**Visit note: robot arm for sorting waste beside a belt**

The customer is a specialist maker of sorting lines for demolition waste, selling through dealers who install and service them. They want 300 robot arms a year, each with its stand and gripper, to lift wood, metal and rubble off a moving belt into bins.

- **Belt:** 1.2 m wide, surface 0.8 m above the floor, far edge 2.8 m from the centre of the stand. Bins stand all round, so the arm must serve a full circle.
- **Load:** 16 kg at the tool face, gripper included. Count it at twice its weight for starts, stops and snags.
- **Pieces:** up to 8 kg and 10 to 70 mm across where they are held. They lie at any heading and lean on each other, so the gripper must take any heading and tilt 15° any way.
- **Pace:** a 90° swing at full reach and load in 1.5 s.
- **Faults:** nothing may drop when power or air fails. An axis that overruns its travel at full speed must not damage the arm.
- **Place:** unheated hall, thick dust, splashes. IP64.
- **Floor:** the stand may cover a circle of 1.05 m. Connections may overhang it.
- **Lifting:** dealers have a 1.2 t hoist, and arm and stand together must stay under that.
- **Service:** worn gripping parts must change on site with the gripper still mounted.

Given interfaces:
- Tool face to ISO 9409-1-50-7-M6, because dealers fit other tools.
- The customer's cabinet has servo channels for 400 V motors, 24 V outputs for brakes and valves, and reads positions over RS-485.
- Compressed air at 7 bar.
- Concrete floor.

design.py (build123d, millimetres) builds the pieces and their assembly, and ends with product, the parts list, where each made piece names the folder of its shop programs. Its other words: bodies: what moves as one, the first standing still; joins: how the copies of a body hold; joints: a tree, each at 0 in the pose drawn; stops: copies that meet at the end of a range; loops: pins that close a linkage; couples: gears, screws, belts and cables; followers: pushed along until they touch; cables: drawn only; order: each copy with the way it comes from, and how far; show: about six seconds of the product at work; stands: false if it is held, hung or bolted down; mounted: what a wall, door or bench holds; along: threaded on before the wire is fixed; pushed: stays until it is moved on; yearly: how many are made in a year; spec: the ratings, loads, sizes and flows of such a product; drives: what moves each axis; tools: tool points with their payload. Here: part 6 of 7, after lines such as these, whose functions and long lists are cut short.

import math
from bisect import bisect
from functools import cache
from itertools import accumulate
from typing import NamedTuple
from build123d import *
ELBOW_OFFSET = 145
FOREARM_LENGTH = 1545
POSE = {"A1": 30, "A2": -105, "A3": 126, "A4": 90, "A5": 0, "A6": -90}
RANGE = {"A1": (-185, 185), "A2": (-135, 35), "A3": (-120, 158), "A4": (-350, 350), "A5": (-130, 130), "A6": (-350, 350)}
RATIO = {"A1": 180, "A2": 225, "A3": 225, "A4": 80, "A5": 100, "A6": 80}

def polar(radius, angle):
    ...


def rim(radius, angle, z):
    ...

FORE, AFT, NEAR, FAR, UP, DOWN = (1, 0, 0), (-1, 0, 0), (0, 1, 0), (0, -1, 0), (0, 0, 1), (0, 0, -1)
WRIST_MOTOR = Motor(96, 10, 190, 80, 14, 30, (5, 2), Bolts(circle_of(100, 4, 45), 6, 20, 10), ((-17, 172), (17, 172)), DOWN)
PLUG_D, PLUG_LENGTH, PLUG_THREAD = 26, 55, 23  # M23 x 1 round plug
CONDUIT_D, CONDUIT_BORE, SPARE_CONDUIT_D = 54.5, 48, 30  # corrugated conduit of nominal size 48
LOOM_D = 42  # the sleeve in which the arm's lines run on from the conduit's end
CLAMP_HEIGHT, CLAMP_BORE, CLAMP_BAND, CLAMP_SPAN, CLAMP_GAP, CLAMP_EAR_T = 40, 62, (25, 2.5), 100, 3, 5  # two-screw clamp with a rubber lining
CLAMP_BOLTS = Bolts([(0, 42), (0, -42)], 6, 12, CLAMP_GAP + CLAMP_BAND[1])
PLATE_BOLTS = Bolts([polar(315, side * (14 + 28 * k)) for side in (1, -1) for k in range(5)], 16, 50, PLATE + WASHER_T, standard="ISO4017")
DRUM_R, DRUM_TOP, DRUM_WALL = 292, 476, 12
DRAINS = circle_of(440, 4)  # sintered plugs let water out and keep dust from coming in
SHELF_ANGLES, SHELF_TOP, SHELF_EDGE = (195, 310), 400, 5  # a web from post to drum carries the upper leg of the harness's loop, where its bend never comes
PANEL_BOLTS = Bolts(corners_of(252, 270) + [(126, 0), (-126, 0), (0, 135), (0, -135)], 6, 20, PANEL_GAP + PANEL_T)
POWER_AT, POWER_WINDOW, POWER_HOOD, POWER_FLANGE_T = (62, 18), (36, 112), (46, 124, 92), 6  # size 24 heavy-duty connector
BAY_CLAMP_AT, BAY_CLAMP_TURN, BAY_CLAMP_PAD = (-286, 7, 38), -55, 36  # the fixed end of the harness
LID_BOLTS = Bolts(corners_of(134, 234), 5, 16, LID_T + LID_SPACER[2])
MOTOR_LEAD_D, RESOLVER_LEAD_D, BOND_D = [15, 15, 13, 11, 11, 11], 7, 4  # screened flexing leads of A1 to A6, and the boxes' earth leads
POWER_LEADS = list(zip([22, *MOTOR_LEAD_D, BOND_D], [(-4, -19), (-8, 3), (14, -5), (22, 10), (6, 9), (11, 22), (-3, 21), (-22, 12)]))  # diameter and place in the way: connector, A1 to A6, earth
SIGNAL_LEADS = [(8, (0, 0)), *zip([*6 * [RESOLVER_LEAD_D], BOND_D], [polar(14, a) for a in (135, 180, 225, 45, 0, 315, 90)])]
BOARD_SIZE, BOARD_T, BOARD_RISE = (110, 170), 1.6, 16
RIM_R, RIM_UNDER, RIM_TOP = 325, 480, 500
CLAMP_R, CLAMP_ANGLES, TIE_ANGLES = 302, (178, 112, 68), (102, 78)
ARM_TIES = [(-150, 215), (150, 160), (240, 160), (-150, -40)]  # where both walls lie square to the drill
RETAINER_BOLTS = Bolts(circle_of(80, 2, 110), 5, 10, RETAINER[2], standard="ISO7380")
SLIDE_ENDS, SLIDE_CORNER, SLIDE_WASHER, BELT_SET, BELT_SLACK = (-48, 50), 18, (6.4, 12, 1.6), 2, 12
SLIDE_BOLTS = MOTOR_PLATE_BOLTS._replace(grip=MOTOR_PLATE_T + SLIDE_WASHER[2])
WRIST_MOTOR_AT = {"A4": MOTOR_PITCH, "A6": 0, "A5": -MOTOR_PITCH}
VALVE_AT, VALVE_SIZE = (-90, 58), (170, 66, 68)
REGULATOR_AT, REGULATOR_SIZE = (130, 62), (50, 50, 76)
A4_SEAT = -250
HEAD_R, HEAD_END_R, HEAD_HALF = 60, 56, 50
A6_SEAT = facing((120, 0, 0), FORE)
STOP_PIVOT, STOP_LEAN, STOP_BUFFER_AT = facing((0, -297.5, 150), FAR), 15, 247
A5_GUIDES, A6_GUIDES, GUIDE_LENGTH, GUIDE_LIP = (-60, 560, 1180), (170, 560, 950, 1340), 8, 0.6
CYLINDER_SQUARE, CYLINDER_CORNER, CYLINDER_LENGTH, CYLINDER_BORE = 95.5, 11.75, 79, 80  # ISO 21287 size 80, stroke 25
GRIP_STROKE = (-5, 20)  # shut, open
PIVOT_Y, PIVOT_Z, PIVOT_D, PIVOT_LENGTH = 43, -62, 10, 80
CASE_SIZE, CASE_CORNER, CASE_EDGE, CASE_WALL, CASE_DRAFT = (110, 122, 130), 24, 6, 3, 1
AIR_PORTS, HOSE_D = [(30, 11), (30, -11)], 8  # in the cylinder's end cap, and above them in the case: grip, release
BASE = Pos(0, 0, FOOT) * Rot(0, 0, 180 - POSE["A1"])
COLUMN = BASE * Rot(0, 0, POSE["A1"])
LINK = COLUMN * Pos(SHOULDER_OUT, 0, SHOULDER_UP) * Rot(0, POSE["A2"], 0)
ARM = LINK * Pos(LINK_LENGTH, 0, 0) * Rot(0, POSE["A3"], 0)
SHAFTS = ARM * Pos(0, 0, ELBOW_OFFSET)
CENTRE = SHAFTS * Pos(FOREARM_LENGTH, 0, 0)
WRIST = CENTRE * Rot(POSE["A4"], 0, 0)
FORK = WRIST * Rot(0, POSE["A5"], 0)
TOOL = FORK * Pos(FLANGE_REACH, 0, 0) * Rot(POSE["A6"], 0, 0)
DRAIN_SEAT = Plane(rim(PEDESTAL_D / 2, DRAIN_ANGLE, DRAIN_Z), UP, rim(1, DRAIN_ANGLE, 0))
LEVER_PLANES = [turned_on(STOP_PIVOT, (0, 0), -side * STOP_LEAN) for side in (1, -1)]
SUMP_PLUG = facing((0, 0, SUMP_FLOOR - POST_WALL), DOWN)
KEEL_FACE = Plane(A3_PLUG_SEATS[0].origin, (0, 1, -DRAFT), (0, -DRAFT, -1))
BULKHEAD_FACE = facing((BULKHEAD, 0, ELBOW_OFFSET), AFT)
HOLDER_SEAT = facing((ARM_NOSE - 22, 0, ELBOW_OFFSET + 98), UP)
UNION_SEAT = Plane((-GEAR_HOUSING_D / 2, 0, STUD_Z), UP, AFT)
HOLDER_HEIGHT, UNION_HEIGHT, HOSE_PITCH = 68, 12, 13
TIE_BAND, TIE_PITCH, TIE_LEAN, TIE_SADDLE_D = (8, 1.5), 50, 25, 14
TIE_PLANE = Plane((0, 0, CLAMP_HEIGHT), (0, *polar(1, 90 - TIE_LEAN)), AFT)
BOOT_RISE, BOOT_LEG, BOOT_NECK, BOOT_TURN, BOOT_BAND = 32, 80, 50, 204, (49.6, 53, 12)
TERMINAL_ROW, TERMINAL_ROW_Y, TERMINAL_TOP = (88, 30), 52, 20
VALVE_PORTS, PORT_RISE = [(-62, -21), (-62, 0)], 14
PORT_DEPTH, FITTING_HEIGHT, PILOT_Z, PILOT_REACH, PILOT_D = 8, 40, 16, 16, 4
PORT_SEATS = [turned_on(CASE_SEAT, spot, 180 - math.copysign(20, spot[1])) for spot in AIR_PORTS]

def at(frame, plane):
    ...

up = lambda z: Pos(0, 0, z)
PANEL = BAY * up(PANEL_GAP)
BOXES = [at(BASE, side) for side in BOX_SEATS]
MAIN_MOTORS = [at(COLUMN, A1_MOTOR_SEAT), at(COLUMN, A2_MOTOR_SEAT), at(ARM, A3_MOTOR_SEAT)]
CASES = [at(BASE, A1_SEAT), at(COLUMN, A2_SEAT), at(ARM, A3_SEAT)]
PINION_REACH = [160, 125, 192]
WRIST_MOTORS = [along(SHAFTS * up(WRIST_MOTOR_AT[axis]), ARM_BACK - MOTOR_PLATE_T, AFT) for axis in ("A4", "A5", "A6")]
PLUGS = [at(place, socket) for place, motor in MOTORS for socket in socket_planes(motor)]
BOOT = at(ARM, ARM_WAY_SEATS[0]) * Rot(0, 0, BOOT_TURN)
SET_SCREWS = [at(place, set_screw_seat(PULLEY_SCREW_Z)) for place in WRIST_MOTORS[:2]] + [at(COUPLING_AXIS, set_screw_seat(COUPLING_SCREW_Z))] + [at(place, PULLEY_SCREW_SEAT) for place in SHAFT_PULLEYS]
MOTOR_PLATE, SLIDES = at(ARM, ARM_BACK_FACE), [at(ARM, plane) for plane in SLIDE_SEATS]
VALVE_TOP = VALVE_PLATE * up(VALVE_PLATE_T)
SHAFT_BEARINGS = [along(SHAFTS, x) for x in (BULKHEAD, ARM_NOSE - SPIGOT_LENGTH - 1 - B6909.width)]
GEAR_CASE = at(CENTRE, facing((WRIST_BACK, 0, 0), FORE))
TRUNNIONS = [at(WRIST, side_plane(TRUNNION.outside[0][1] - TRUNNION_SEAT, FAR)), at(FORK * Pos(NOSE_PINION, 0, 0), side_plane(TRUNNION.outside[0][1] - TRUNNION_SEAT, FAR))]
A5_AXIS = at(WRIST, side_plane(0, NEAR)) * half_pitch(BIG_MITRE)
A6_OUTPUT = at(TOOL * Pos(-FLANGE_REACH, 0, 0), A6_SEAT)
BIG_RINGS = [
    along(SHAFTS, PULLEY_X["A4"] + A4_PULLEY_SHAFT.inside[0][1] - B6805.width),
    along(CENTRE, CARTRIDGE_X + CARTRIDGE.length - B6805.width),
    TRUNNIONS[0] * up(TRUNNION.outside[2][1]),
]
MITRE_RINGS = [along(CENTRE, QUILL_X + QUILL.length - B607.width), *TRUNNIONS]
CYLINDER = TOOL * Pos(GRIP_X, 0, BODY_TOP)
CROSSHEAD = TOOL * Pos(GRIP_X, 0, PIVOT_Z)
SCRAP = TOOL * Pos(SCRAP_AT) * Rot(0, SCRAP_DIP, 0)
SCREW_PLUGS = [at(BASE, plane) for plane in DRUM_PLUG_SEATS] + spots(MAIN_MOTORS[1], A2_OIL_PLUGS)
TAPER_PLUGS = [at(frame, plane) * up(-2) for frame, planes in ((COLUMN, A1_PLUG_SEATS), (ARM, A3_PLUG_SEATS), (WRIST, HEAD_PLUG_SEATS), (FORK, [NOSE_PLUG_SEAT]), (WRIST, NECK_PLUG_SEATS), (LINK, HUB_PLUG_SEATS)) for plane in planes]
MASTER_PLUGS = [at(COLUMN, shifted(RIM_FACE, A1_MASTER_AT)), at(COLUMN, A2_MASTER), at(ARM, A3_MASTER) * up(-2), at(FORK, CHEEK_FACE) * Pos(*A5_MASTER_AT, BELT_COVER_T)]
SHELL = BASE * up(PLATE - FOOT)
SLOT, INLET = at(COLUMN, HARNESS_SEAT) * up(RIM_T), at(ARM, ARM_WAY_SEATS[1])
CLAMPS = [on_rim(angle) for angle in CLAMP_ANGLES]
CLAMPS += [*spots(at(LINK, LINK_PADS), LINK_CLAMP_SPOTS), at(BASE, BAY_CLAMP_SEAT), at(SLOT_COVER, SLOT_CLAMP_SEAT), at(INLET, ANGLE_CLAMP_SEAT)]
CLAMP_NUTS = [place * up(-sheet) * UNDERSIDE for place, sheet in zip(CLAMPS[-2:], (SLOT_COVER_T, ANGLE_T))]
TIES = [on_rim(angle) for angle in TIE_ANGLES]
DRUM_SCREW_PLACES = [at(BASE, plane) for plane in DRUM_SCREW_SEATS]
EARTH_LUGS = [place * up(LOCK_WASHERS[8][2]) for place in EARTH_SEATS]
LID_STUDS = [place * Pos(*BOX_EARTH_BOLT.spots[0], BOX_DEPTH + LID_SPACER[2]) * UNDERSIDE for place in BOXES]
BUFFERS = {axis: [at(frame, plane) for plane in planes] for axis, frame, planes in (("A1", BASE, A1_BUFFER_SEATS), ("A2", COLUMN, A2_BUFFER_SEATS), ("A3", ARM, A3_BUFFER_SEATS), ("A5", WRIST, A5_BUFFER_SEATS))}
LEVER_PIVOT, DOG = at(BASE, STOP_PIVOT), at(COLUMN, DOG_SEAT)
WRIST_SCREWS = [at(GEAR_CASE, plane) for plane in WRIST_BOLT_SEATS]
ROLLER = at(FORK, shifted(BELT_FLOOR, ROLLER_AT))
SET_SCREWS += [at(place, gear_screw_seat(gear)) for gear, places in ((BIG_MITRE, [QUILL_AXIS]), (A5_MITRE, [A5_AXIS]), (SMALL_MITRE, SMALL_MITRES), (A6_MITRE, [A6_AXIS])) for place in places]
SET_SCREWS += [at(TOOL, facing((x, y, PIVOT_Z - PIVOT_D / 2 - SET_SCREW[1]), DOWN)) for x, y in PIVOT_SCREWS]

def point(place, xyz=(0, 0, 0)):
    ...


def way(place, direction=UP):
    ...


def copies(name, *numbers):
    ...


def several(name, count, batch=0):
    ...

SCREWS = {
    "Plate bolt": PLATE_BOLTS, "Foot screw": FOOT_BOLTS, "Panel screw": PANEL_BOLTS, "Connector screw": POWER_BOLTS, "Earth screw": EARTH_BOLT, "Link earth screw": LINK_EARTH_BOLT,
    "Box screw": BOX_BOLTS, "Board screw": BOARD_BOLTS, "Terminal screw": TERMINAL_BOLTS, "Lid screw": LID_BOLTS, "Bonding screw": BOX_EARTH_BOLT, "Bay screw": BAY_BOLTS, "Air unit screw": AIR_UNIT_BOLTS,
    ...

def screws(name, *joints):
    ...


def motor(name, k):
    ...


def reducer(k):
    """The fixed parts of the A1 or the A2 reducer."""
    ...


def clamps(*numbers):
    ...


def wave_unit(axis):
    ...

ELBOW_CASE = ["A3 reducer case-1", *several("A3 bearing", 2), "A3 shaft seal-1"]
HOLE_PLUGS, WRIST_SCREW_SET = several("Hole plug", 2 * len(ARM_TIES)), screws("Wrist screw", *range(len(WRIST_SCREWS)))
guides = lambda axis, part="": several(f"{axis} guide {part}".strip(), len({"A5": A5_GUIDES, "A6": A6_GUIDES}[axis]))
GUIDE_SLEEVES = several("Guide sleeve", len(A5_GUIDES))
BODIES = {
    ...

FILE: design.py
    "arm": ["Arm housing-1", *ELBOW_CASE, "A3 reducer O-ring-1", *screws("A3 case screw"), *motor("Elbow motor", 1), "Motor O-ring-3", *screws("Main motor screw", 1), *copies("Motor plug", *range(5, 13)),
            *motor("Wrist motor", 1), *motor("Wrist motor", 2), *motor("Wrist motor", 3), *screws("Wrist motor screw", 0, 1, 2), "Motor plate-1", *screws("Motor plate screw"), *several("Motor plate pin", 2), *several("Foam strip", 2),
            *several("Motor slide", 2), *several("Slide washer", 2 * len(SLIDE_BOLTS.spots)), *screws("Slide screw", 0, 1), *several("Arm belt", 2),
            *HOLE_PLUGS, *copies("Taper plug", 3, 4), "Mastering plug-3", *several("Retainer", 4), *screws("Retainer screw", 0, 1), "Shaft guard-1", "Clamp angle-1", *screws("Angle screw"), *clamps(8), "Clamp nut-2", *screws("Keel screw"),
            *several("A3 buffer", 2), "Conduit boot-1", "Boot band-1", "Conduit gland-1", "Blind grommet-1", "Valve plate-1", *screws("Valve plate screw"), "Valve block-1", "Regulator-1", *screws("Valve screw", 0, 1),
            "Hose holder-1", "Forearm-1", *screws("Forearm screw"), *several("Shaft bearing outer ring", 2), "Gear housing-1", *WRIST_SCREW_SET, "Hose union-1", "A4 reducer case-1", *screws("A4 case screw")],
    "wrist": ["Wrist housing-1", "A4 reducer output-1", *screws("A4 ring screw"), "Cartridge-1", *screws("Cartridge screw"), "Quill outer ring-1", "Big outer ring-2", "Quill seal-1", "A5 reducer case-1", "A5 input bearing-1", *screws("A5 case screw"),
              "Trunnion-1", *screws("Trunnion screw"), "Small outer ring-2", "Mitre outer ring-2", "Small seal-2", "Big inner ring-3", *copies("Taper plug", 5, 6, 8, 9), *several("A5 buffer", 2)],
    "fork": ["Swing frame-1", "Drive cheek-1", "Cheek pin-1", *screws("Cheek screw"), "A5 reducer output-1", "A5 pilot bearing-1", *screws("A5 output screw"), "Big outer ring-3", "Cheek seal-1", "Trunnion-2", *screws("Trunnion screw", 1),
             "Small outer ring-3", "Mitre outer ring-3", "Small seal-3", "Wrist belt-1", "Roller hub-1", *screws("Roller screw"), "Belt cover-1", *screws("Belt cover screw"),
             "A6 reducer case-1", "A6 input bearing-1", *screws("A6 case screw"), "Taper plug-7", "Mastering plug-4"],
    "tool": ["Tool flange-1", "A6 reducer output-1", "A6 pilot bearing-1", *screws("A6 output screw"), "Tool pin-1", "Gripper adapter-1", *screws("Adapter screw"), "Gripper body-1", *screws("Body screw"), "Cylinder barrel-1", "Check valve-1", "Branch fitting-1",
             *screws("Cylinder screw"), *several("Pivot pin", 2), *copies("Set screw", 12, 13), "Gripper case-1", *several("Case sleeve", 4), "Palm buffer-1", "Guide bush-1", "Grease nipple-1"],
    "crosshead": ["Crosshead-1", "Cylinder rod-1", *several("Drive pin", 2), *several("Drive bush", 2), *several("Drive roller", 2)],  # the rollers turn on their pins
    "near finger": ["Finger-1"],
    "far finger": ["Finger-2"],
    "scrap": ["Scrap channel-1"],
    "A1 rotor": ["Main motor rotor-1", "A1 input gear-1", "Input gear screw-1"],
    "A2 rotor": ["Main motor rotor-2", "A2 input gear-1", "Input gear screw-2"],
    "A3 rotor": ["Elbow motor rotor-1", "A3 input gear-1", "Input gear screw-3"],
    "A4 rotor": ["Wrist motor rotor-1", "A4 motor pulley-1", "Set screw-1"],
    "A5 rotor": ["Wrist motor rotor-2", "A5 motor pulley-1", "Set screw-2"],
    "A4 shaft": ["A4 pulley shaft-1", "Shaft pulley-1", "Set screw-4", "A4 tube-1", "A4 shaft end-1", "Journal sleeve-1", *several("Shaft bearing inner ring", 2), "Big outer ring-1", *guides("A5"), *guides("A5", "outer ring"), "A4 wave generator-1"],
    "A5 shaft": ["A5 pulley shaft-1", "Shaft pulley-2", "Set screw-5", "A5 tube-1", "A5 shaft end-1", *GUIDE_SLEEVES, *guides("A5", "inner ring"), *guides("A6"), *guides("A6", "outer ring"),
                 "Quill-1", *several("Big inner ring", 2), "Quill inner ring-1", "Small outer ring-1", "Mitre outer ring-1", "Small seal-1", "Big mitre gear-1", "Set screw-6"],
    "A5 input": ["A5 wave generator-1", "A5 mitre gear-1", "Set screw-7"],
    "A6 shaft": ["Wrist motor rotor-3", "Coupling-1", *copies("Set screw", 3, 8), "Shaft pad-1", "A6 shaft-1", *guides("A6", "inner ring"), "A6 input shaft-1", "Small inner ring-1", "Mitre inner ring-1", "Small mitre gear-1"],
    "head shaft": ["Cross shaft-1", "Small mitre gear-2", "Wrist pulley-1", "Small inner ring-2", "Mitre inner ring-2", "Set screw-9", "Belt washer-1", "Pulley screw-1"],
    "nose shaft": ["Cross shaft-2", "Small mitre gear-3", "Wrist pulley-2", "Small inner ring-3", "Mitre inner ring-3", "Set screw-10", "Belt washer-2", "Pulley screw-2"],
    "belt roller": ["Belt roller-1"],
    "A6 input": ["A6 wave generator-1", "A6 mitre gear-1", "Set screw-11"],
}

PRESSED = {  # dowels are m6 in H7 holes; they are drawn at their nominal size
    "Base-1": ["Foot pin-1", "Diamond pin-1", "Rim seal-1"],
    "Column-1": ["Dog pin-1", *several("Mastering plug", 2)],
    "Arm housing-1": ["Shaft bearing outer ring-1", *several("Motor plate pin", 2), "Conduit boot-1", "Conduit gland-1", "Blind grommet-1", *HOLE_PLUGS, "Mastering plug-3"],
    "Box-1": ["Power grommet-1"],
    "Box-2": ["Signal grommet-1"],
    "A4 pulley shaft-1": ["Shaft bearing inner ring-1", "Big outer ring-1"],
    "A4 tube-1": guides("A5"),
    "A5 pulley shaft-1": ["Big inner ring-1"],
    "A5 tube-1": guides("A6"),
    "Cartridge-1": ["Big outer ring-2", "Quill seal-1"],
    "Quill-1": ["Quill inner ring-1", "Mitre outer ring-1", "Small seal-1"],
    "A6 input shaft-1": ["Small inner ring-1"],
    "Trunnion-1": ["Mitre outer ring-2", "Small seal-2", "Big inner ring-3"],
    "Trunnion-2": ["Mitre outer ring-3", "Small seal-3"],
    "Cross shaft-1": ["Small inner ring-2"],
    "Cross shaft-2": ["Small inner ring-3"],
    "Swing frame-1": ["Big outer ring-3", "Cheek seal-1", "Cheek pin-1"],
    "Belt cover-1": ["Mastering plug-4"],
    "Tool flange-1": ["Tool pin-1"],
    "Crosshead-1": several("Drive pin", 2),
    "Drive roller-1": ["Drive bush-1"],
    "Drive roller-2": ["Drive bush-2"],
    "Gripper case-1": several("Case sleeve", 4),
}
JOINS = [[piece, host, "press"] for host, pieces in PRESSED.items() for piece in pieces]
JOINS += [[outer, rubber, "press"] for axis in ("A5", "A6") for outer, rubber in zip(guides(axis, "outer ring"), guides(axis))]
JOINS += [["Pedestal shell-1", ring_, "weld"] for ring_ in ("Floor ring-1", "Top ring-1")] + [[f"Lid stud-{k}", f"Box lid-{k}", "weld"] for k in (1, 2)]
JOINS += [[f"{axis} tube-1", f"{axis} {end}-1", "solder"] for axis in ("A4", "A5") for end in ("pulley shaft", "shaft end")]  # silver, by induction, in sockets 20 to 25 deep
GLUED = {"A4 tube-1": ["Journal sleeve-1"], "A5 tube-1": GUIDE_SLEEVES, "A6 shaft-1": guides("A6", "inner ring"), "Motor plate-1": several("Foam strip", 2)}
GLUED |= {host: [inner] for host, inner in zip(GUIDE_SLEEVES, guides("A5", "inner ring"))}
GLUED |= {host: [f"Mitre inner ring-{k}"] for k, host in enumerate(("A6 input shaft-1", "Cross shaft-1", "Cross shaft-2"), 1)}
GLUED |= {"Quill-1": ["Big inner ring-2"], "Journal sleeve-1": ["Shaft bearing inner ring-2"], "Arm housing-1": ["Shaft guard-1"], "Gripper body-1": ["Guide bush-1"]}
JOINS += [[piece, host, "glue"] for host, pieces in GLUED.items() for piece in pieces]
JOINS += [["Boot band-1", "Conduit boot-1", "clamp"]] + [[f"Conduit clamp-{k + 1}", f"Clamp lining-{k + 1}", "clamp"] for k in range(len(CLAMPS))]


def hinge(name, carrier, moves, place, direction=UP):
    limits = {"range": [end - POSE[name] for end in RANGE[name]]} if name in RANGE else {}
    return {"name": name, "type": "hinge", "on": carrier, "moves": moves, "at": point(place), "axis": way(place, direction), **limits}


def rotor(name, carrier, place, direction=UP):
    return hinge(name, carrier, name, place, direction)


JOINTS = [
    hinge("A1", "base", "column", CASES[0]),
    hinge("A2", "column", "link", CASES[1], DOWN),
    hinge("A3", "link", "arm", CASES[2], DOWN),
    hinge("A4", "arm", "wrist", CENTRE * Pos(A4_SEAT, 0, 0), FORE),
    hinge("A5", "wrist", "fork", WRIST, NEAR),
    hinge("A6", "fork", "tool", A6_OUTPUT),
    {"name": "grip", "type": "slide", "on": "tool", "moves": "crosshead", "at": point(CROSSHEAD), "axis": way(TOOL, DOWN), "range": list(GRIP_STROKE)},
    hinge("A1 stop", "base", "stop lever", LEVER_PIVOT) | {"range": [0, 2 * STOP_LEAN]},
    rotor("near finger", "tool", CROSSHEAD * Pos(0, PIVOT_Y, 0), FORE),
    rotor("far finger", "tool", CROSSHEAD * Pos(0, -PIVOT_Y, 0), FORE),
    {"name": "scrap", "type": "slide", "on": "tool", "moves": "scrap", "at": point(SCRAP), "axis": way(SCRAP, FORE), "range": [0, 400], "loose": True},  # it is gripped, and falls when the fingers open
    rotor("A1 rotor", "column", MAIN_MOTORS[0]),
    rotor("A2 rotor", "column", MAIN_MOTORS[1]),
    rotor("A3 rotor", "arm", MAIN_MOTORS[2]),
    rotor("A4 rotor", "arm", WRIST_MOTORS[0], DOWN),
    rotor("A5 rotor", "arm", WRIST_MOTORS[1], DOWN),
    rotor("A4 shaft", "arm", SHAFT_BEARINGS[0]),
    rotor("A5 shaft", "wrist", BIG_RINGS[1]),
    rotor("A5 input", "wrist", A5_AXIS * up(HEAD_HALF)),
    rotor("A6 shaft", "wrist", MITRE_RINGS[0]),
    rotor("head shaft", "wrist", TRUNNIONS[0]),
    rotor("nose shaft", "fork", TRUNNIONS[1]),
    rotor("belt roller", "fork", ROLLER),
    rotor("A6 input", "fork", at(FORK, A6_SEAT)),
]


def couple(follows, drive, between, **how):
    return {"follows": follows, "drive": drive, "between": between, **how}


# The A5 and A6 shafts run through the arm and are driven there, so A4 and A5 turn the axes beyond them by 1/100 and 1/80 of their own angle.
COUPLES = [
    couple("A1 rotor", "A1", ["A1 input gear-1", "A1 reducer output-1"], ratio=RATIO["A1"], unit=True),
    couple("A2 rotor", "A2", ["A2 input gear-1", "A2 reducer output-1"], ratio=RATIO["A2"], unit=True),
    couple("A3 rotor", "A3", ["A3 input gear-1", "A3 reducer output-1"], ratio=-RATIO["A3"], unit=True),
    couple("A4 shaft", "A4", ["A4 wave generator-1", "A4 reducer output-1"], ratio=-RATIO["A4"], unit=True),
    couple("A4 rotor", "A4 shaft", ["A4 motor pulley-1", "Shaft pulley-1"], belt="Arm belt-1"),
    couple("A5 input", "A5", ["A5 wave generator-1", "A5 reducer output-1"], ratio=-RATIO["A5"], unit=True),
    couple("A5 shaft", "A5 input", ["Big mitre gear-1", "A5 mitre gear-1"], ratio=1),
    couple("A5 rotor", "A5 shaft", ["A5 motor pulley-1", "Shaft pulley-2"], belt="Arm belt-2"),
    couple("A6 input", "A6", ["A6 wave generator-1", "A6 reducer output-1"], ratio=-RATIO["A6"], unit=True),
    couple("nose shaft", "A6 input", ["Small mitre gear-3", "A6 mitre gear-1"], ratio=-1),
    couple("head shaft", "nose shaft", ["Wrist pulley-1", "Wrist pulley-2"], belt="Wrist belt-1"),
    couple("belt roller", "nose shaft", ["Belt roller-1", "Wrist pulley-2"], belt="Wrist belt-1", crossed=True),
    couple("A6 shaft", "head shaft", ["Small mitre gear-1", "Small mitre gear-2"], ratio=1),
]


def drive(joint, name, k, rated, peak, speed, **more):
    return {"joint": joint, "by": [f"{name} stator-{k}", f"{name} rotor-{k}"], "rated": rated, "peak": peak, "speed": speed, "brake": True, **more}


# Rated: the lesser of the reducer's rating and standstill torque x ratio x efficiency (0.8 cycloidal, 0.65 in the wrist). At top speed a main motor bears 58% of that without end.
# The controller keeps the ranges, and holds A2 to 8000 N m in motion, which is within the tilting moment of the A1 reducer. A1, A2, A3 and A5 have buffers behind their ranges.
DRIVES = [
    drive("A1", "Main motor", 1, 3850, 7800, 100),
    drive("A2", "Main motor", 2, 4800, 9000, 80),
    drive("A3", "Elbow motor", 1, 1600, 4000, 80),
    drive("A4", "Wrist motor", 1, 145, 300, 230),
    drive("A5", "Wrist motor", 2, 87, 204, 165, **{"with": "A4"}),
    drive("A6", "Wrist motor", 3, 29, 56, 249, **{"with": "A5"}),  # and with A4
    {"joint": "grip", "by": ["Cylinder barrel-1", "Cylinder rod-1"], "rated": 2720, "peak": 3016, "speed": 150},  # it pulls to grip: 280 N at each finger tip, 500 N in the toothed jaws
]


def put(names, place=None, direction=UP, travel=60):
    step = {"put": [names] if isinstance(names, str) else names}
    return step | {"from": way(place, direction), "travel": travel} if place else step


def screw_in(name, place, joint=0, direction=UP, travel=None):
    bolts = SCREWS[name]
    return put(screws(name, joint), place, direction, travel or bolts.length + bolts.sunk + 10)


def group(name, steps, place, direction=UP, travel=100):
    return [{"group": name, "steps": steps}, put("@" + name, place, direction, travel)]


def set_screw_in(k):
    return put(f"Set screw-{k}", SET_SCREWS[k - 1], travel=12)


def bearing(size, k):
    return [f"{size} inner ring-{k}", f"{size} outer ring-{k}"]


def main_motor(k, name, number, bolts, joint):
    place, axis = MAIN_MOTORS[k], f"A{k + 1}"
    steps = [put([*motor(name, number), f"{name} rotor-{number}"]), put(f"Motor O-ring-{k + 1}", place, DOWN, 100), put(f"{axis} input gear-1", place, DOWN, 90), screw_in("Input gear screw", place, k, DOWN, 150)]
    return [*group(f"{axis} motor", steps, place, UP, PINION_REACH[k] + 250), screw_in(bolts, place, joint, travel=300)]


def main_reducer(k, parts, seal, case_screws, joint):
    steps = [put(parts), {"put": [seal], "in_place": "opened"}]
    return [*group(f"A{k + 1} reducer", steps, CASES[k], UP, 160), screw_in(case_screws, CASES[k], joint, travel=130)]


def plugs_in(name, places, *numbers, travel=20):
    return [put(f"{name}-{k}", places[k - 1], travel=travel) for k in numbers]


def buffers_in(axis):
    return plugs_in(f"{axis} buffer", BUFFERS[axis], 1, 2, travel=12)


def clamp_shut(k):
    place = CLAMPS[k - 1]
    return [{"put": [f"Clamp lining-{k}"], "in_place": "opened"}, put(f"Clamp cap-{k}", place, travel=35), screw_in("Clamp screw", place, k - 1)]


def cross_drive(k):
    place = TRUNNIONS[k]
    steps = [put(f"Trunnion-{k + 1}"), put(f"Small seal-{k + 2}", place, DOWN, 25), put(bearing("Mitre", k + 2), place, DOWN, 20),
             *group(f"cross shaft {k + 1}", [put(f"Cross shaft-{k + 1}"), put(bearing("Small", k + 2), place, DOWN, 60)], place, UP, 70), put(f"Small mitre gear-{k + 2}", place, DOWN, 30), set_screw_in(k + 9)]
    return [*group(f"cross drive {k + 1}", steps, place, UP, 80), screw_in("Trunnion screw", place, k, travel=50)]


def drive_roller(k):
    return group(f"drive roller {k}", [put(f"Drive roller-{k}"), put(f"Drive bush-{k}", TOOL, FORE, 20)], TOOL, DOWN, 25)


def wrist_motor(k, plate, hub):
    """Motor, plate and hub are put together on the bench."""
    place = WRIST_MOTORS[k]
    return [put([*motor("Wrist motor", k + 1), f"Wrist motor rotor-{k + 1}"]), put(hub, place, DOWN, 40), set_screw_in(k + 1), put(plate, place, DOWN, 70), screw_in("Wrist motor screw", place, k, travel=200)]

def belted_motor(k):
    place, name = SLIDES[k], f"A{k + 4} motor"
    return [
        {"group": name, "steps": wrist_motor(k, f"Motor slide-{k + 1}", f"{name} pulley-1")},
        {"put": ["@" + name], "path": [way(place, (0, -BELT_SLACK, 0)), way(place, (0, 0, 70))]},
        put(several("Slide washer", len(SLIDE_BOLTS.spots), k), place, travel=20), screw_in("Slide screw", place, k),
    ]


def guides_on(axis, places):
    """From the wrist end, the rearmost first."""
    steps = []
    for k, x in enumerate(places, 1):
        parts = [put(bearing(f"{axis} guide", k)), {"put": [f"{axis} guide-{k}"], "in_place": "opened"}, *[put(f"Guide sleeve-{k}", ARM, AFT, 20)] * (axis == "A5")]
        steps += group(f"{axis} guide {k}", parts, ARM, FORE, FOREARM_LENGTH - x)
    return steps


def rear_retainer(k):
    """It is slid in behind the pulley's flange."""
    place, (x, y) = at(ARM, BULKHEAD_FACE), RETAINER_BOLTS.spots[k]
    return {"put": [f"Retainer-{k + 1}"], "path": [way(place, (0, y / 2, 0)), way(place, (0, 0, 70))]}


def box_steps(k, grommet, inside, bolts):
    place, stud_ = BOXES[k], LID_STUDS[k]
    lid = [put(f"Box lid-{k + 1}"), *[put(name, stud_, travel=15) for name in (f"Lid stud-{k + 1}", f"Bonding washer-{k + 3}", f"Bonding lug-{k + 3}", f"Lid nut-{k + 1}")]]
    return [
        put(f"Box-{k + 1}", place, travel=20), screw_in("Box screw", place, k, travel=90), put(grommet, place, travel=80), put(inside, place), screw_in(bolts, place, travel=60),
        *[put(name, place) for name in (f"Bonding washer-{k + 1}", f"Bonding lug-{k + 1}", f"Bonding lug-{k + 5}")], screw_in("Bonding screw", place, k, travel=60),
        put(f"Lid gasket-{k + 1}", place, travel=10), put(several("Lid spacer", len(LID_BOLTS.spots), k), place, travel=10), *group(f"lid {k + 1}", lid, place, travel=20), screw_in("Lid screw", place, k),
    ]


THROUGH_WINDOW = [way(BASE, (0, 0, 40)), way(BASE, (-200, 0, 0))]
BASE_STEPS = [
    put("Base-1"),
    put("Drain nipple-1", BASE, DOWN, 400),
    *plugs_in("Screw plug", SCREW_PLUGS, 1, 2),
    screw_in("Bay screw", BASE, direction=NEAR),
    *[screw_in("Drum screw", place, k) for k, place in enumerate(DRUM_SCREW_PLACES)],
    put(several("Floor plug", len(DRAINS)), BASE, DOWN, 20),
    {"put": ["Conduit clamp-6"], "path": THROUGH_WINDOW},
    {"put": ["Clamp lining-6"], "in_place": "opened"},
    {"put": ["Clamp cap-6"], "path": THROUGH_WINDOW},
    screw_in("Clamp screw", BASE, 5, travel=DRUM_TOP),
    put("Access plug-1", BASE, travel=20),
    put("Rim seal-1", BASE, travel=20),
    *buffers_in("A1"),
    put("Stop spacer-1", LEVER_PIVOT, travel=20),
    put("Stop lever-1", at(BASE, LEVER_PLANES[0]), NEAR, 360),
    put("Stop screw-1", LEVER_PIVOT, travel=120),
    put(["Foot pin-1", "Diamond pin-1"], BASE, DOWN, 30),
    put("Base plate-1", BASE, DOWN, 30),
    screw_in("Foot screw", BASE, direction=DOWN),
]
WRIST_STEPS = [
    put("Wrist housing-1"),
    *plugs_in("Taper plug", TAPER_PLUGS, 5, 6, 8, 9),
    *buffers_in("A5"),
    *group("quill", [
        put("Cartridge-1"), put("Quill seal-1", WRIST, FORE, 25), put(bearing("Big", 2), WRIST, FORE, 20),
        *group("inner quill", [
            put("Quill-1"), put(bearing("Quill", 1), WRIST, FORE, 70), put("Small seal-1", WRIST, FORE, 25), put(bearing("Mitre", 1), WRIST, FORE, 20),
            *group("A6 input shaft", [put("A6 input shaft-1"), put(bearing("Small", 1), WRIST, FORE, 60)], WRIST, AFT, 120),
        ], WRIST, AFT, 140),
        put("Big mitre gear-1", WRIST, FORE, 50), set_screw_in(6),
        *group("A6 input gear", [put("Small mitre gear-1"), set_screw_in(8)], WRIST, FORE, 30),  # only the key passes the big gear's teeth
    ], WRIST, AFT, 200),
    screw_in("Cartridge screw", WRIST, direction=AFT, travel=110),
    *group("A5 reducer", [put(wave_unit("A5")), put("A5 mitre gear-1", WRIST, FAR, 40), set_screw_in(7)], WRIST, NEAR, 60),
    screw_in("A5 case screw", WRIST, direction=NEAR, travel=50),
    *cross_drive(0),
    put("Swing frame-1", FORK, FAR, 160),
    put("Cheek seal-1", FORK, FAR, 40),
    put(bearing("Big", 3), FORK, FAR, 40),
    *plugs_in("Taper plug", TAPER_PLUGS, 7),
    put("Cheek pin-1", FORK, NEAR, 20),
    put("Drive cheek-1", FORK, NEAR, 50),
    screw_in("A5 output screw", FORK, direction=NEAR, travel=40),
    screw_in("Cheek screw", FORK, direction=NEAR),
    *cross_drive(1),
    put(several("Wrist pulley", 2), FORK, FAR, 30),
    put("Wrist belt-1", FORK, FAR, 30),
    put(["Roller hub-1", "Belt roller-1"], FORK, FAR, 30),
    screw_in("Roller screw", FORK, direction=FAR),
    put(several("Belt washer", 2), FORK, FAR, 20),
    put(screws("Pulley screw", 0, 1), FORK, FAR, 20),
    *group("belt cover", [put("Belt cover-1"), *plugs_in("Mastering plug", MASTER_PLUGS, 4)], FORK, FAR, 30),
    screw_in("Belt cover screw", FORK, direction=FAR),
    *group("A6 reducer", [put(wave_unit("A6")), put("A6 mitre gear-1", FORK, AFT, 30), set_screw_in(11)], FORK, FORE, 50),
    screw_in("A6 case screw", FORK, direction=FORE, travel=45),
    *group("tool flange", [put("Tool flange-1"), put("Tool pin-1", TOOL, FORE, 20)], TOOL, FORE, 20),  # the pin is pressed in on the bench
    screw_in("A6 output screw", TOOL, direction=FORE),
    put(["A4 reducer case-1", "A4 reducer output-1", "A4 wave generator-1"], CENTRE, AFT, 30),
    screw_in("A4 ring screw", CENTRE, direction=AFT, travel=80),
    put("Gear housing-1", CENTRE, AFT, 90),
    screw_in("A4 case screw", CENTRE, direction=AFT, travel=80),
    put("Hose union-1", at(GEAR_CASE, UNION_SEAT), travel=20),
]
ARM_STEPS = [
    put("Arm housing-1"),
    *main_reducer(2, [*ELBOW_CASE, "A3 reducer output-1"], "A3 reducer O-ring-1", "A3 case screw", 0),
    *main_motor(2, "Elbow motor", 1, "Main motor screw", 1),
    put("Shaft guard-1", ARM, FORE, 600),
    put(bearing("Shaft bearing", 2), ARM, FORE, 30),
    put(copies("Retainer", 3, 4), ARM, FORE, 20),
    screw_in("Retainer screw", ARM, 1, FORE),
    put("Forearm-1", ARM, FORE, 20),
    screw_in("Forearm screw", ARM, direction=FORE),
    *group("A4 shaft", [
        put("A4 tube-1"), put("A4 shaft end-1", ARM, FORE, 40), put("A4 pulley shaft-1", ARM, AFT, 40), put(bearing("Shaft bearing", 1), ARM, FORE, 1550), put("Journal sleeve-1", ARM, FORE, 960),
        put("Shaft pulley-1", ARM, AFT, 30), set_screw_in(4),
    ], ARM, AFT, 1600),
    *[rear_retainer(k) for k in range(len(RETAINER_BOLTS.spots))],
    screw_in("Retainer screw", ARM, 0, AFT, 70),
    put("Arm belt-1", ARM, AFT, 50),
    *group("A5 shaft", [
        put("A5 tube-1"), put("A5 shaft end-1", ARM, FORE, 40), put("A5 pulley shaft-1", ARM, AFT, 40), put(bearing("Big", 1), ARM, FORE, 1700), *guides_on("A5", A5_GUIDES),
        put("Shaft pulley-2", ARM, AFT, 30), set_screw_in(5),
    ], ARM, AFT, 1750),
    put("Arm belt-2", ARM, AFT, 30),
    *group("wrist", WRIST_STEPS, ARM, FORE, 250),
    *[screw_in("Wrist screw", place, k) for k, place in enumerate(WRIST_SCREWS)],
    *belted_motor(0),
    *belted_motor(1),
    put(several("Motor plate pin", 2), ARM, AFT, 20),
    *group("A6 shaft", [put("A6 shaft-1"), *guides_on("A6", A6_GUIDES)], ARM, AFT, 1750),  # it is free to turn until its square has entered
    *group("A6 motor", [*wrist_motor(2, "Motor plate-1", "Coupling-1"), put("Shaft pad-1", ARM, FORE, 30), put("Foam strip-1", MOTOR_PLATE, NEAR, 10), put("Foam strip-2", MOTOR_PLATE, FAR, 10)], ARM, AFT, 260),
    screw_in("Motor plate screw", ARM, direction=AFT),
    put("Blind grommet-1", ARM, NEAR, 20),
    put("Conduit boot-1", ARM, NEAR, 20),
    put("Boot band-1", BOOT, FORE, 20),
    put("Conduit gland-1", ARM, FAR, 20),
    put("Clamp angle-1", INLET, travel=20),
    screw_in("Angle screw", INLET),
    put("Conduit clamp-8", CLAMPS[7], travel=20),
    put("Clamp nut-2", CLAMP_NUTS[1], travel=20),
    *clamp_shut(8),
    screw_in("Keel screw", at(ARM, KEEL_FACE)),
    put(HOLE_PLUGS[:len(ARM_TIES)], ARM, NEAR, 20),
    put(HOLE_PLUGS[len(ARM_TIES):], ARM, FAR, 20),
    *plugs_in("Taper plug", TAPER_PLUGS, 3, 4),
    *plugs_in("Mastering plug", MASTER_PLUGS, 3),
    *buffers_in("A3"),
    put("Hose holder-1", ARM, UP, 20),
    *group("valves", [put("Valve plate-1"), put(["Valve block-1", "Regulator-1"], ARM, UP, 20), put(screws("Valve screw", 0, 1), ARM, DOWN, 25)], ARM, UP, 70),
    screw_in("Valve plate screw", ARM),
]
GRIPPER_STEPS = [
    put("Gripper body-1"),
    put("Guide bush-1", TOOL, UP, 70),
    put("Grease nipple-1", TOOL, FORE, 15),
    *group("cylinder", [put("Crosshead-1"), *drive_roller(1), *drive_roller(2), put(several("Drive pin", 2), TOOL, FORE, 40), put(["Cylinder barrel-1", "Cylinder rod-1"], TOOL, UP, 25)], TOOL, UP, 70),
    put(["Check valve-1", "Branch fitting-1"], TOOL, UP, 15),
    *group("case", [put("Gripper case-1"), put(several("Case sleeve", 4), TOOL, UP, 60)], TOOL, UP, 130),
    screw_in("Cylinder screw", TOOL, travel=160),
    put("Finger-1", TOOL, NEAR, 70),
    put("Finger-2", TOOL, FAR, 70),
    put(several("Pivot pin", 2), TOOL, FORE, 90),
    *map(set_screw_in, (12, 13)),
    put("Palm buffer-1", TOOL, DOWN, 20),
]
ORDER = [
    put("Floor ring-1"),
    put("Pedestal shell-1", BASE, travel=20),
    put("Top ring-1", BASE, travel=20),
    put("Drain valve-1", at(SHELL, DRAIN_SEAT), travel=20),
    *group("base", BASE_STEPS, BASE, UP, 60),
    *[{"put": [f"Plate {name}-{k}"], "path": [way(BASE, (0, 0, PLATE_BOLTS.length + 10)), way(BASE, (x, y, 0))]} for k, (x, y) in enumerate(PLATE_BOLTS.spots, 1) for name in ("washer", "bolt")],
    *main_reducer(0, [*reducer(1), "A1 reducer output-1"], "Main reducer O-ring-1", "Main case screw", 0),
    put("Column-1", BASE, travel=80),
    screw_in("Main output screw", BASE),
    put("Stop dog-1", COLUMN, DOWN, 20),
    put("Dog pin-1", COLUMN, travel=50),
    screw_in("Dog screw", COLUMN),
    *main_motor(0, "Main motor", 1, "Main motor screw", 0),
    *plugs_in("Taper plug", TAPER_PLUGS, 1, 2),
    *main_reducer(1, [*reducer(2), "A2 reducer output-1"], "Main reducer O-ring-2", "Main case screw", 1),
    put(copies("Screw plug", 3, 4), COLUMN, NEAR, 150),
    *main_motor(1, "Main motor", 2, "A2 motor screw", 0),
    *buffers_in("A2"),
    *plugs_in("Mastering plug", MASTER_PLUGS, 1, 2),
    screw_in("Pad screw", COLUMN, direction=NEAR),
    put("Conduit bracket-1", COLUMN, travel=20),
    screw_in("Bracket screw", COLUMN, travel=130),
    {"put": ["Conduit clamp-1"], "path": [way(COLUMN, (0, 0, 12)), way(CLAMPS[0], (100, 0, 0))]},
    put([*copies("Conduit clamp", 2, 3), *several("Conduit tie", len(TIES))], COLUMN, travel=15),
    put("Slot seal-1", COLUMN, travel=20),
    *group("slot cover", [put("Slot cover-1"), put("Conduit clamp-7", CLAMPS[6], travel=20), put("Clamp nut-1", CLAMP_NUTS[0], travel=20)], COLUMN, travel=20),
    screw_in("Slot cover screw", COLUMN),
    *[step for k in (7, 1, 2, 3) for step in clamp_shut(k)],
    put("Link arm-1", LINK, FAR, 80),
    screw_in("Main output screw", LINK, 1, FAR, 200),
    put("Lock washer-2", LINK, FAR, 10),
    put("Earth lug-2", LINK, FAR, 10),
    screw_in("Link earth screw", LINK, direction=FAR),
    put(copies("Conduit clamp", 4, 5), LINK, FAR, 20),
    *clamp_shut(4),
    *clamp_shut(5),
    *plugs_in("Taper plug", TAPER_PLUGS, 10, 11, travel=130),
    *group("arm", ARM_STEPS, LINK, NEAR, 120),
    screw_in("A3 output screw", LINK, 0, FAR, 200),
    put(["Shoulder cover-1", "Elbow cover-1"], LINK, FAR, 20),
    put(screws("Cover screw", 0, 1), LINK, FAR, 20),
    *[put(f"Motor plug-{k + 1}", place, travel=15) for k, place in enumerate(PLUGS)],
    put("Panel gasket-1", PANEL, travel=10),
    put([*several("Panel spacer", len(PANEL_BOLTS.spots)), "Earth spacer-1"], PANEL, travel=10),
    *group("panel", [
        put("Connector panel-1"), put(["Air unit-1", "Power connector-1", "Data connector-1"], PANEL, travel=30), screw_in("Air unit screw", PANEL, direction=DOWN), screw_in("Connector screw", PANEL, direction=DOWN),
    ], PANEL, travel=30),
    screw_in("Panel screw", PANEL),
    put("Lock washer-1", PANEL, travel=10),
    put("Earth lug-1", PANEL, travel=10),
    screw_in("Earth screw", PANEL),
    *box_steps(0, "Power grommet-1", "Terminal block-1", "Terminal screw"),
    *box_steps(1, "Signal grommet-1", "Resolver board-1", "Board screw"),
    put("Gripper adapter-1", TOOL, FORE, 25),
    screw_in("Adapter screw", TOOL, direction=FORE),
    *group("gripper", GRIPPER_STEPS, TOOL, FORE, 40),
    screw_in("Body screw", TOOL, direction=DOWN),
    put("Scrap channel-1", SCRAP, FORE, 260),
]


def cable(d, finish, *runs):
    """Each run is a body, a frame and points in it. A point of six numbers also gives the cable's direction there."""
    stations = [(name, frame, p) for name, frame, *points in runs for p in points]
    places = [Vector(point(frame, p[:3])) for _, frame, p in stations]
    legs = [(b - a).normalized() for a, b in zip(places, places[1:])]
    ways = [Vector(way(frame, p[3:])) if p[3:] else legs[max(k - 1, 0)] + legs[min(k, len(legs) - 1)] for k, (_, frame, p) in enumerate(stations)]
    return {"d": d, "finish": finish, "through": [[name, list(place), [round(v, 3) for v in heading.normalized()]] for (name, _, _), place, heading in zip(stations, places, ways)]}


def from_plug(name, k):
    return name, PLUGS[k], (0, 0, PLUG_LENGTH, *UP)


def clamped(k, name="column", heading=AFT):
    return name, CLAMPS[k], (0, 0, CLAMP_HEIGHT, *heading)


def from_lug(name, lug, size, heading=AFT):
    return name, lug, (-4 * size, 0, size / 2, *heading)


def from_boot(k):
    across, high = polar(15, 36 * k)
    return "arm", BOOT, (BOOT_LEG + SLEEVE_LENGTH, across, BOOT_RISE + high, *AFT)


def from_conduit(across=0, high=0, heading=AFT):
    """At its fixed end, in the bay."""
    return "base", CLAMPS[5], (-CONDUIT_END, across, CLAMP_HEIGHT + high, *heading)


def round_clamp(across, high):
    """Out of the conduit's fixed end, and back past the ear of its clamp."""
    ear, z = CLAMP_BOLTS.spots[1][1], CLAMP_HEIGHT + high
    return *from_conduit(across, high), (ear - across - CONDUIT_END, ear, z, *FAR), (-CONDUIT_END, 2 * ear - across, z, *FORE)


def in_drum(angle, z, climb):
    """On the harness's loop round the post. climb: 0 runs anticlockwise, 90 up, 180 back."""
    level, rise = polar(1, climb)
    return (*rim(LOOP_R, angle, z), *polar(level, angle + 90), rise)


BLACK_CABLE, BLUE_HOSE, GREEN_YELLOW = "black rubber", "#2f7fc1 plastic", "#9acd32 plastic"
LOOP_R, LOOP_LOW, LOOP_HIGH, CONDUIT_END, SLEEVE_LENGTH, EARTH_D, VALVE_LEAD_D = 222, BAY_CLAMP_AT[2] + CLAMP_HEIGHT, SHELF_TOP + 28, 30, 50, 7, 5
# The loop's bend travels half as far as A1 turns: 78 degrees on and 108 back from here, with 12 and 88 degrees of level leg to spare.
HARNESS = cable(
    CONDUIT_D, BLACK_CABLE,
    from_conduit(heading=FORE), clamped(5, "base", FORE),
    ("base", BASE, *[in_drum(a, LOOP_LOW, 0) for a in (222, 261, 300, 340, 379, 418)], in_drum(458, LOOP_LOW + 68, 50), in_drum(468, (LOOP_LOW + LOOP_HIGH) / 2, 90), in_drum(458, LOOP_HIGH - 68, 130)),
    ("column", COLUMN, *[in_drum(a, LOOP_HIGH, 180) for a in (388, 358, 328, 298)]), ("column", CLAMPS[6], (-105, 0, CLAMP_HEIGHT, *FORE)), clamped(6, heading=FORE), ("column", COLUMN, (-211, -201, 593), (-283, -126, 582)),
    clamped(0), ("column", COLUMN, rim(CLAMP_R, 145, RIM_TOP + CLAMP_HEIGHT)), clamped(1), *[("column", at(tie, TIE_PLANE), (0, 0, 0, *UP)) for tie in TIES], clamped(2),
    ("column", COLUMN, (275, 190, 544), (402, 60, 548), (458, -128, 526), (418, -276, 574), (371, -344, 688)),
    ("link", LINK, (37, -339, 4)), clamped(3, "link", FORE), ("link", LINK, (318, -253, 0, 8, 9, 0), (440, -198, 0, *FORE), (775, -198, 0, *FORE), (897, -253, 0, 8, -9, 0)), clamped(4, "link", FORE), ("link", LINK, (1273, -449, 28)),
    ("arm", ARM, (20, -601, 143), (214, -593, 156)), ("arm", INLET, (0, 0, 200, *DOWN)), clamped(7, "arm", FORE), ("arm", INLET, (0, 0, -CONDUIT_END, *DOWN)),
)
LOOM = cable(LOOM_D, BLACK_CABLE, ("arm", INLET, (0, 0, -CONDUIT_END, *DOWN)), ("arm", BOOT, (0, 0, -10, *UP), (0, 0, 10, *UP)))
BOOT_SLEEVE = cable(LOOM_D, BLACK_CABLE, ("arm", BOOT, (BOOT_LEG - 20, 0, BOOT_RISE), (BOOT_LEG + SLEEVE_LENGTH, 0, BOOT_RISE)))
DRAIN_HOSE = cable(10, BLACK_CABLE, ("base", at(BASE, SUMP_PLUG), (0, 0, 30, *UP)), ("base", BASE, (0, 0, -100, *DOWN)), ("base", at(SHELL, DRAIN_SEAT), (0, 0, -180, *UP), (0, 0, -12, *UP)))
EARTH_LEADS = [
    cable(EARTH_D, GREEN_YELLOW, from_lug("base", EARTH_LUGS[0], 8), ("base", PANEL, (66, -78, 30), (POWER_AT[0], POWER_AT[1] + 3 - POWER_HOOD[1] / 2, 56, *NEAR))),
    cable(EARTH_D, GREEN_YELLOW, from_lug("link", EARTH_LUGS[1], 8), ("link", LINK, (955, -282, 38), (925, -280, 16))),
]
# An empty second conduit, for a tool's lines, is tied onto the first.
SPARE = cable(SPARE_CONDUIT_D, BLACK_CABLE, ("column", COLUMN, (-265, 220, 718), (-165, 255, 624)), *[("column", at(tie, TIE_PLANE), (TIE_PITCH, 0, 0, *UP)) for tie in TIES], ("column", COLUMN, (280, 186, 588), (400, 60, 592), (436, -70, 594)))
lead_d = lambda k: RESOLVER_LEAD_D if k % 2 else MOTOR_LEAD_D[k // 2]
MOTOR_LEADS = [
    *[cable(lead_d(k), BLACK_CABLE, from_plug("column", k), ("column", COLUMN, (-100, 150 + s, 795 - s), (-55, 225 + s, 745 - s), (75, 240 + s, 722 - s), (165, 226 + s, 680), (190, 226 + s, 610), (135, 262 + s / 2, 560))) for k, s in ((0, 0), (1, 14))],
    *[cable(lead_d(k), BLACK_CABLE, from_plug("column", k), ("column", COLUMN, (165, 275 - s, 915 - s), (105 + s, 268, 835), (140 + s, 266, 740), (212 + s, 262, 640), (150 + s, 268, 558))) for k, s in ((2, 0), (3, 14))],
    *[cable(lead_d(k), BLACK_CABLE, from_plug("arm", k), ("arm", ARM, (-165 + s, 250 - 2 * s, -5), (-160 + s, 205 - s, 75), (-80, 160 - s, 138), (30, 146 - s, 155)), from_boot(k)) for k, s in ((4, 0), (5, 12))],
    *[cable(lead_d(k), BLACK_CABLE, from_plug("arm", k), ("arm", ARM, (-280, 98, z), (-160, 118 + 3 * (k - 6), (z + 330) / 3), (-60, 112 + 5 * (k - 6), 160 + z / 12), (40, 112 + 5 * (k - 6), 156 + z / 20)), from_boot(k))
      for k, z in ((6 + 2 * n + side, ELBOW_OFFSET + WRIST_MOTOR_AT[axis] + WRIST_MOTOR.sockets[side][0]) for n, axis in enumerate(("A4", "A5", "A6")) for side in (0, 1))],
]
VALVE_HEIGHT = VALVE_SIZE[2] + PORT_RISE
HOSES = [
    cable(HOSE_D, BLUE_HOSE, ("arm", VALVE_TOP, (VALVE_AT[0] + x, VALVE_AT[1] + y, VALVE_HEIGHT, *UP)), ("arm", ARM, (-115, 35 + 2 * s, 462), (-20, 20 + s, 495), (100, 10 + s, 486), (240, s, 415)),
          ("arm", at(ARM, HOLDER_SEAT), (0, s, HOLDER_HEIGHT, *FORE)), ("arm", SHAFTS, (560, -62 + s, 98 + s), (800, -100, 15 + s), (1100, -92, s)), ("arm", at(GEAR_CASE, UNION_SEAT), (-10, -s, UNION_HEIGHT, *FORE)))
    for (x, y), s in zip(VALVE_PORTS, (-HOSE_PITCH / 2, HOSE_PITCH / 2))
]
# From the union to the gripper the hoses are coiled, to follow A4, A5 and A6; they are drawn plain
PORTS = [at(CYLINDER, plane) for plane in PORT_SEATS]
HOSES += [
    cable(HOSE_D, BLACK_CABLE, ("arm", at(GEAR_CASE, UNION_SEAT), (10, -s, UNION_HEIGHT, *FORE)), ("arm", CENTRE, (-150, -150, s - 20)), ("tool", CYLINDER, (-105, y - 110, 120), (-60, y - 50, 185), (-5, y - 8, 198), (x, y, CASE_SIZE[2] + 10, *DOWN)), ("tool", port, (0, 0, FITTING_HEIGHT, *DOWN)))
    for (x, y), s, port in zip(AIR_PORTS, (HOSE_PITCH / 2, -HOSE_PITCH / 2), PORTS)
]
HOSES += [cable(PILOT_D, BLUE_HOSE, ("tool", PORTS[0], (PILOT_REACH, 0, PILOT_Z, *FORE)), ("tool", CYLINDER, (-14, 0, CYLINDER_LENGTH + PILOT_Z, *FAR)), ("tool", PORTS[1], (PILOT_REACH, 0, PILOT_Z, *AFT)))]
REGULATOR_END, VALVE_END = REGULATOR_AT[0] + REGULATOR_SIZE[0] / 2, VALVE_AT[0] + VALVE_SIZE[0] / 2
VALVE_LINES = [
    cable(HOSE_D, BLUE_HOSE, ("arm", VALVE_TOP, (REGULATOR_END, REGULATOR_AT[1], 30, *FORE), (205, 95, 25), (170, 128, -25), (75, 130, -70), (60, 135, -125)), from_boot(2)),
    cable(HOSE_D, BLUE_HOSE, ("arm", VALVE_TOP, (REGULATOR_END - REGULATOR_SIZE[0], REGULATOR_AT[1], 30, *AFT), (50, 60, 52), (VALVE_END, VALVE_AT[1], 30, *AFT))),
    cable(VALVE_LEAD_D, BLACK_CABLE, ("arm", VALVE_TOP, (VALVE_END, VALVE_AT[1] + 20, 15, *FORE), (40, 108, 10), (45, 120, -60), (65, 122, -120)), from_boot(3)),
]


def arch(start, socket, top):
    """From the window of the board or the terminal block over to a socket, whose top lies so high."""
    x, y = socket[0] - start[0], socket[1] - start[1]
    return (*start, top, *UP), (start[0] + x / 2, start[1] + y / 2, top + min(math.hypot(x, y) / 2, 30), x, y, 0), (*socket, top, *DOWN)


def into_box(k, spot):
    return "base", BOXES[k], (*spot, -20, *UP), (*spot, BOARD_RISE, *UP)


def from_panel(spot, x=0, y=0):
    return "base", PANEL, (spot[0] + x, spot[1] + y, -12, *DOWN)


(POWER_D, POWER_WAY), *MOTOR_WAYS, (_, POWER_BOND_WAY) = POWER_LEADS
(DATA_D, DATA_WAY), *RESOLVER_WAYS, (_, SIGNAL_BOND_WAY) = SIGNAL_LEADS
SOCKET_TOP, TERMINALS_TOP = BOARD_RISE + BOARD_T + 6, BOARD_RISE + TERMINAL_TOP
# How the lines lie in the conduit
MOTOR_LAY, RESOLVER_LAY = [(-4, 15), (11, 11), (17, -2), (2, 1), (12, -14), (1, -10)], [(-16, 12), (-19, 5), (-20, -3), (-11, 6), (-12, -1), (-17, -10)]
VALVE_LAY, EARTH_LAY, AIR_LAY = (-12, -17), (-4, -20), (-9, -9)
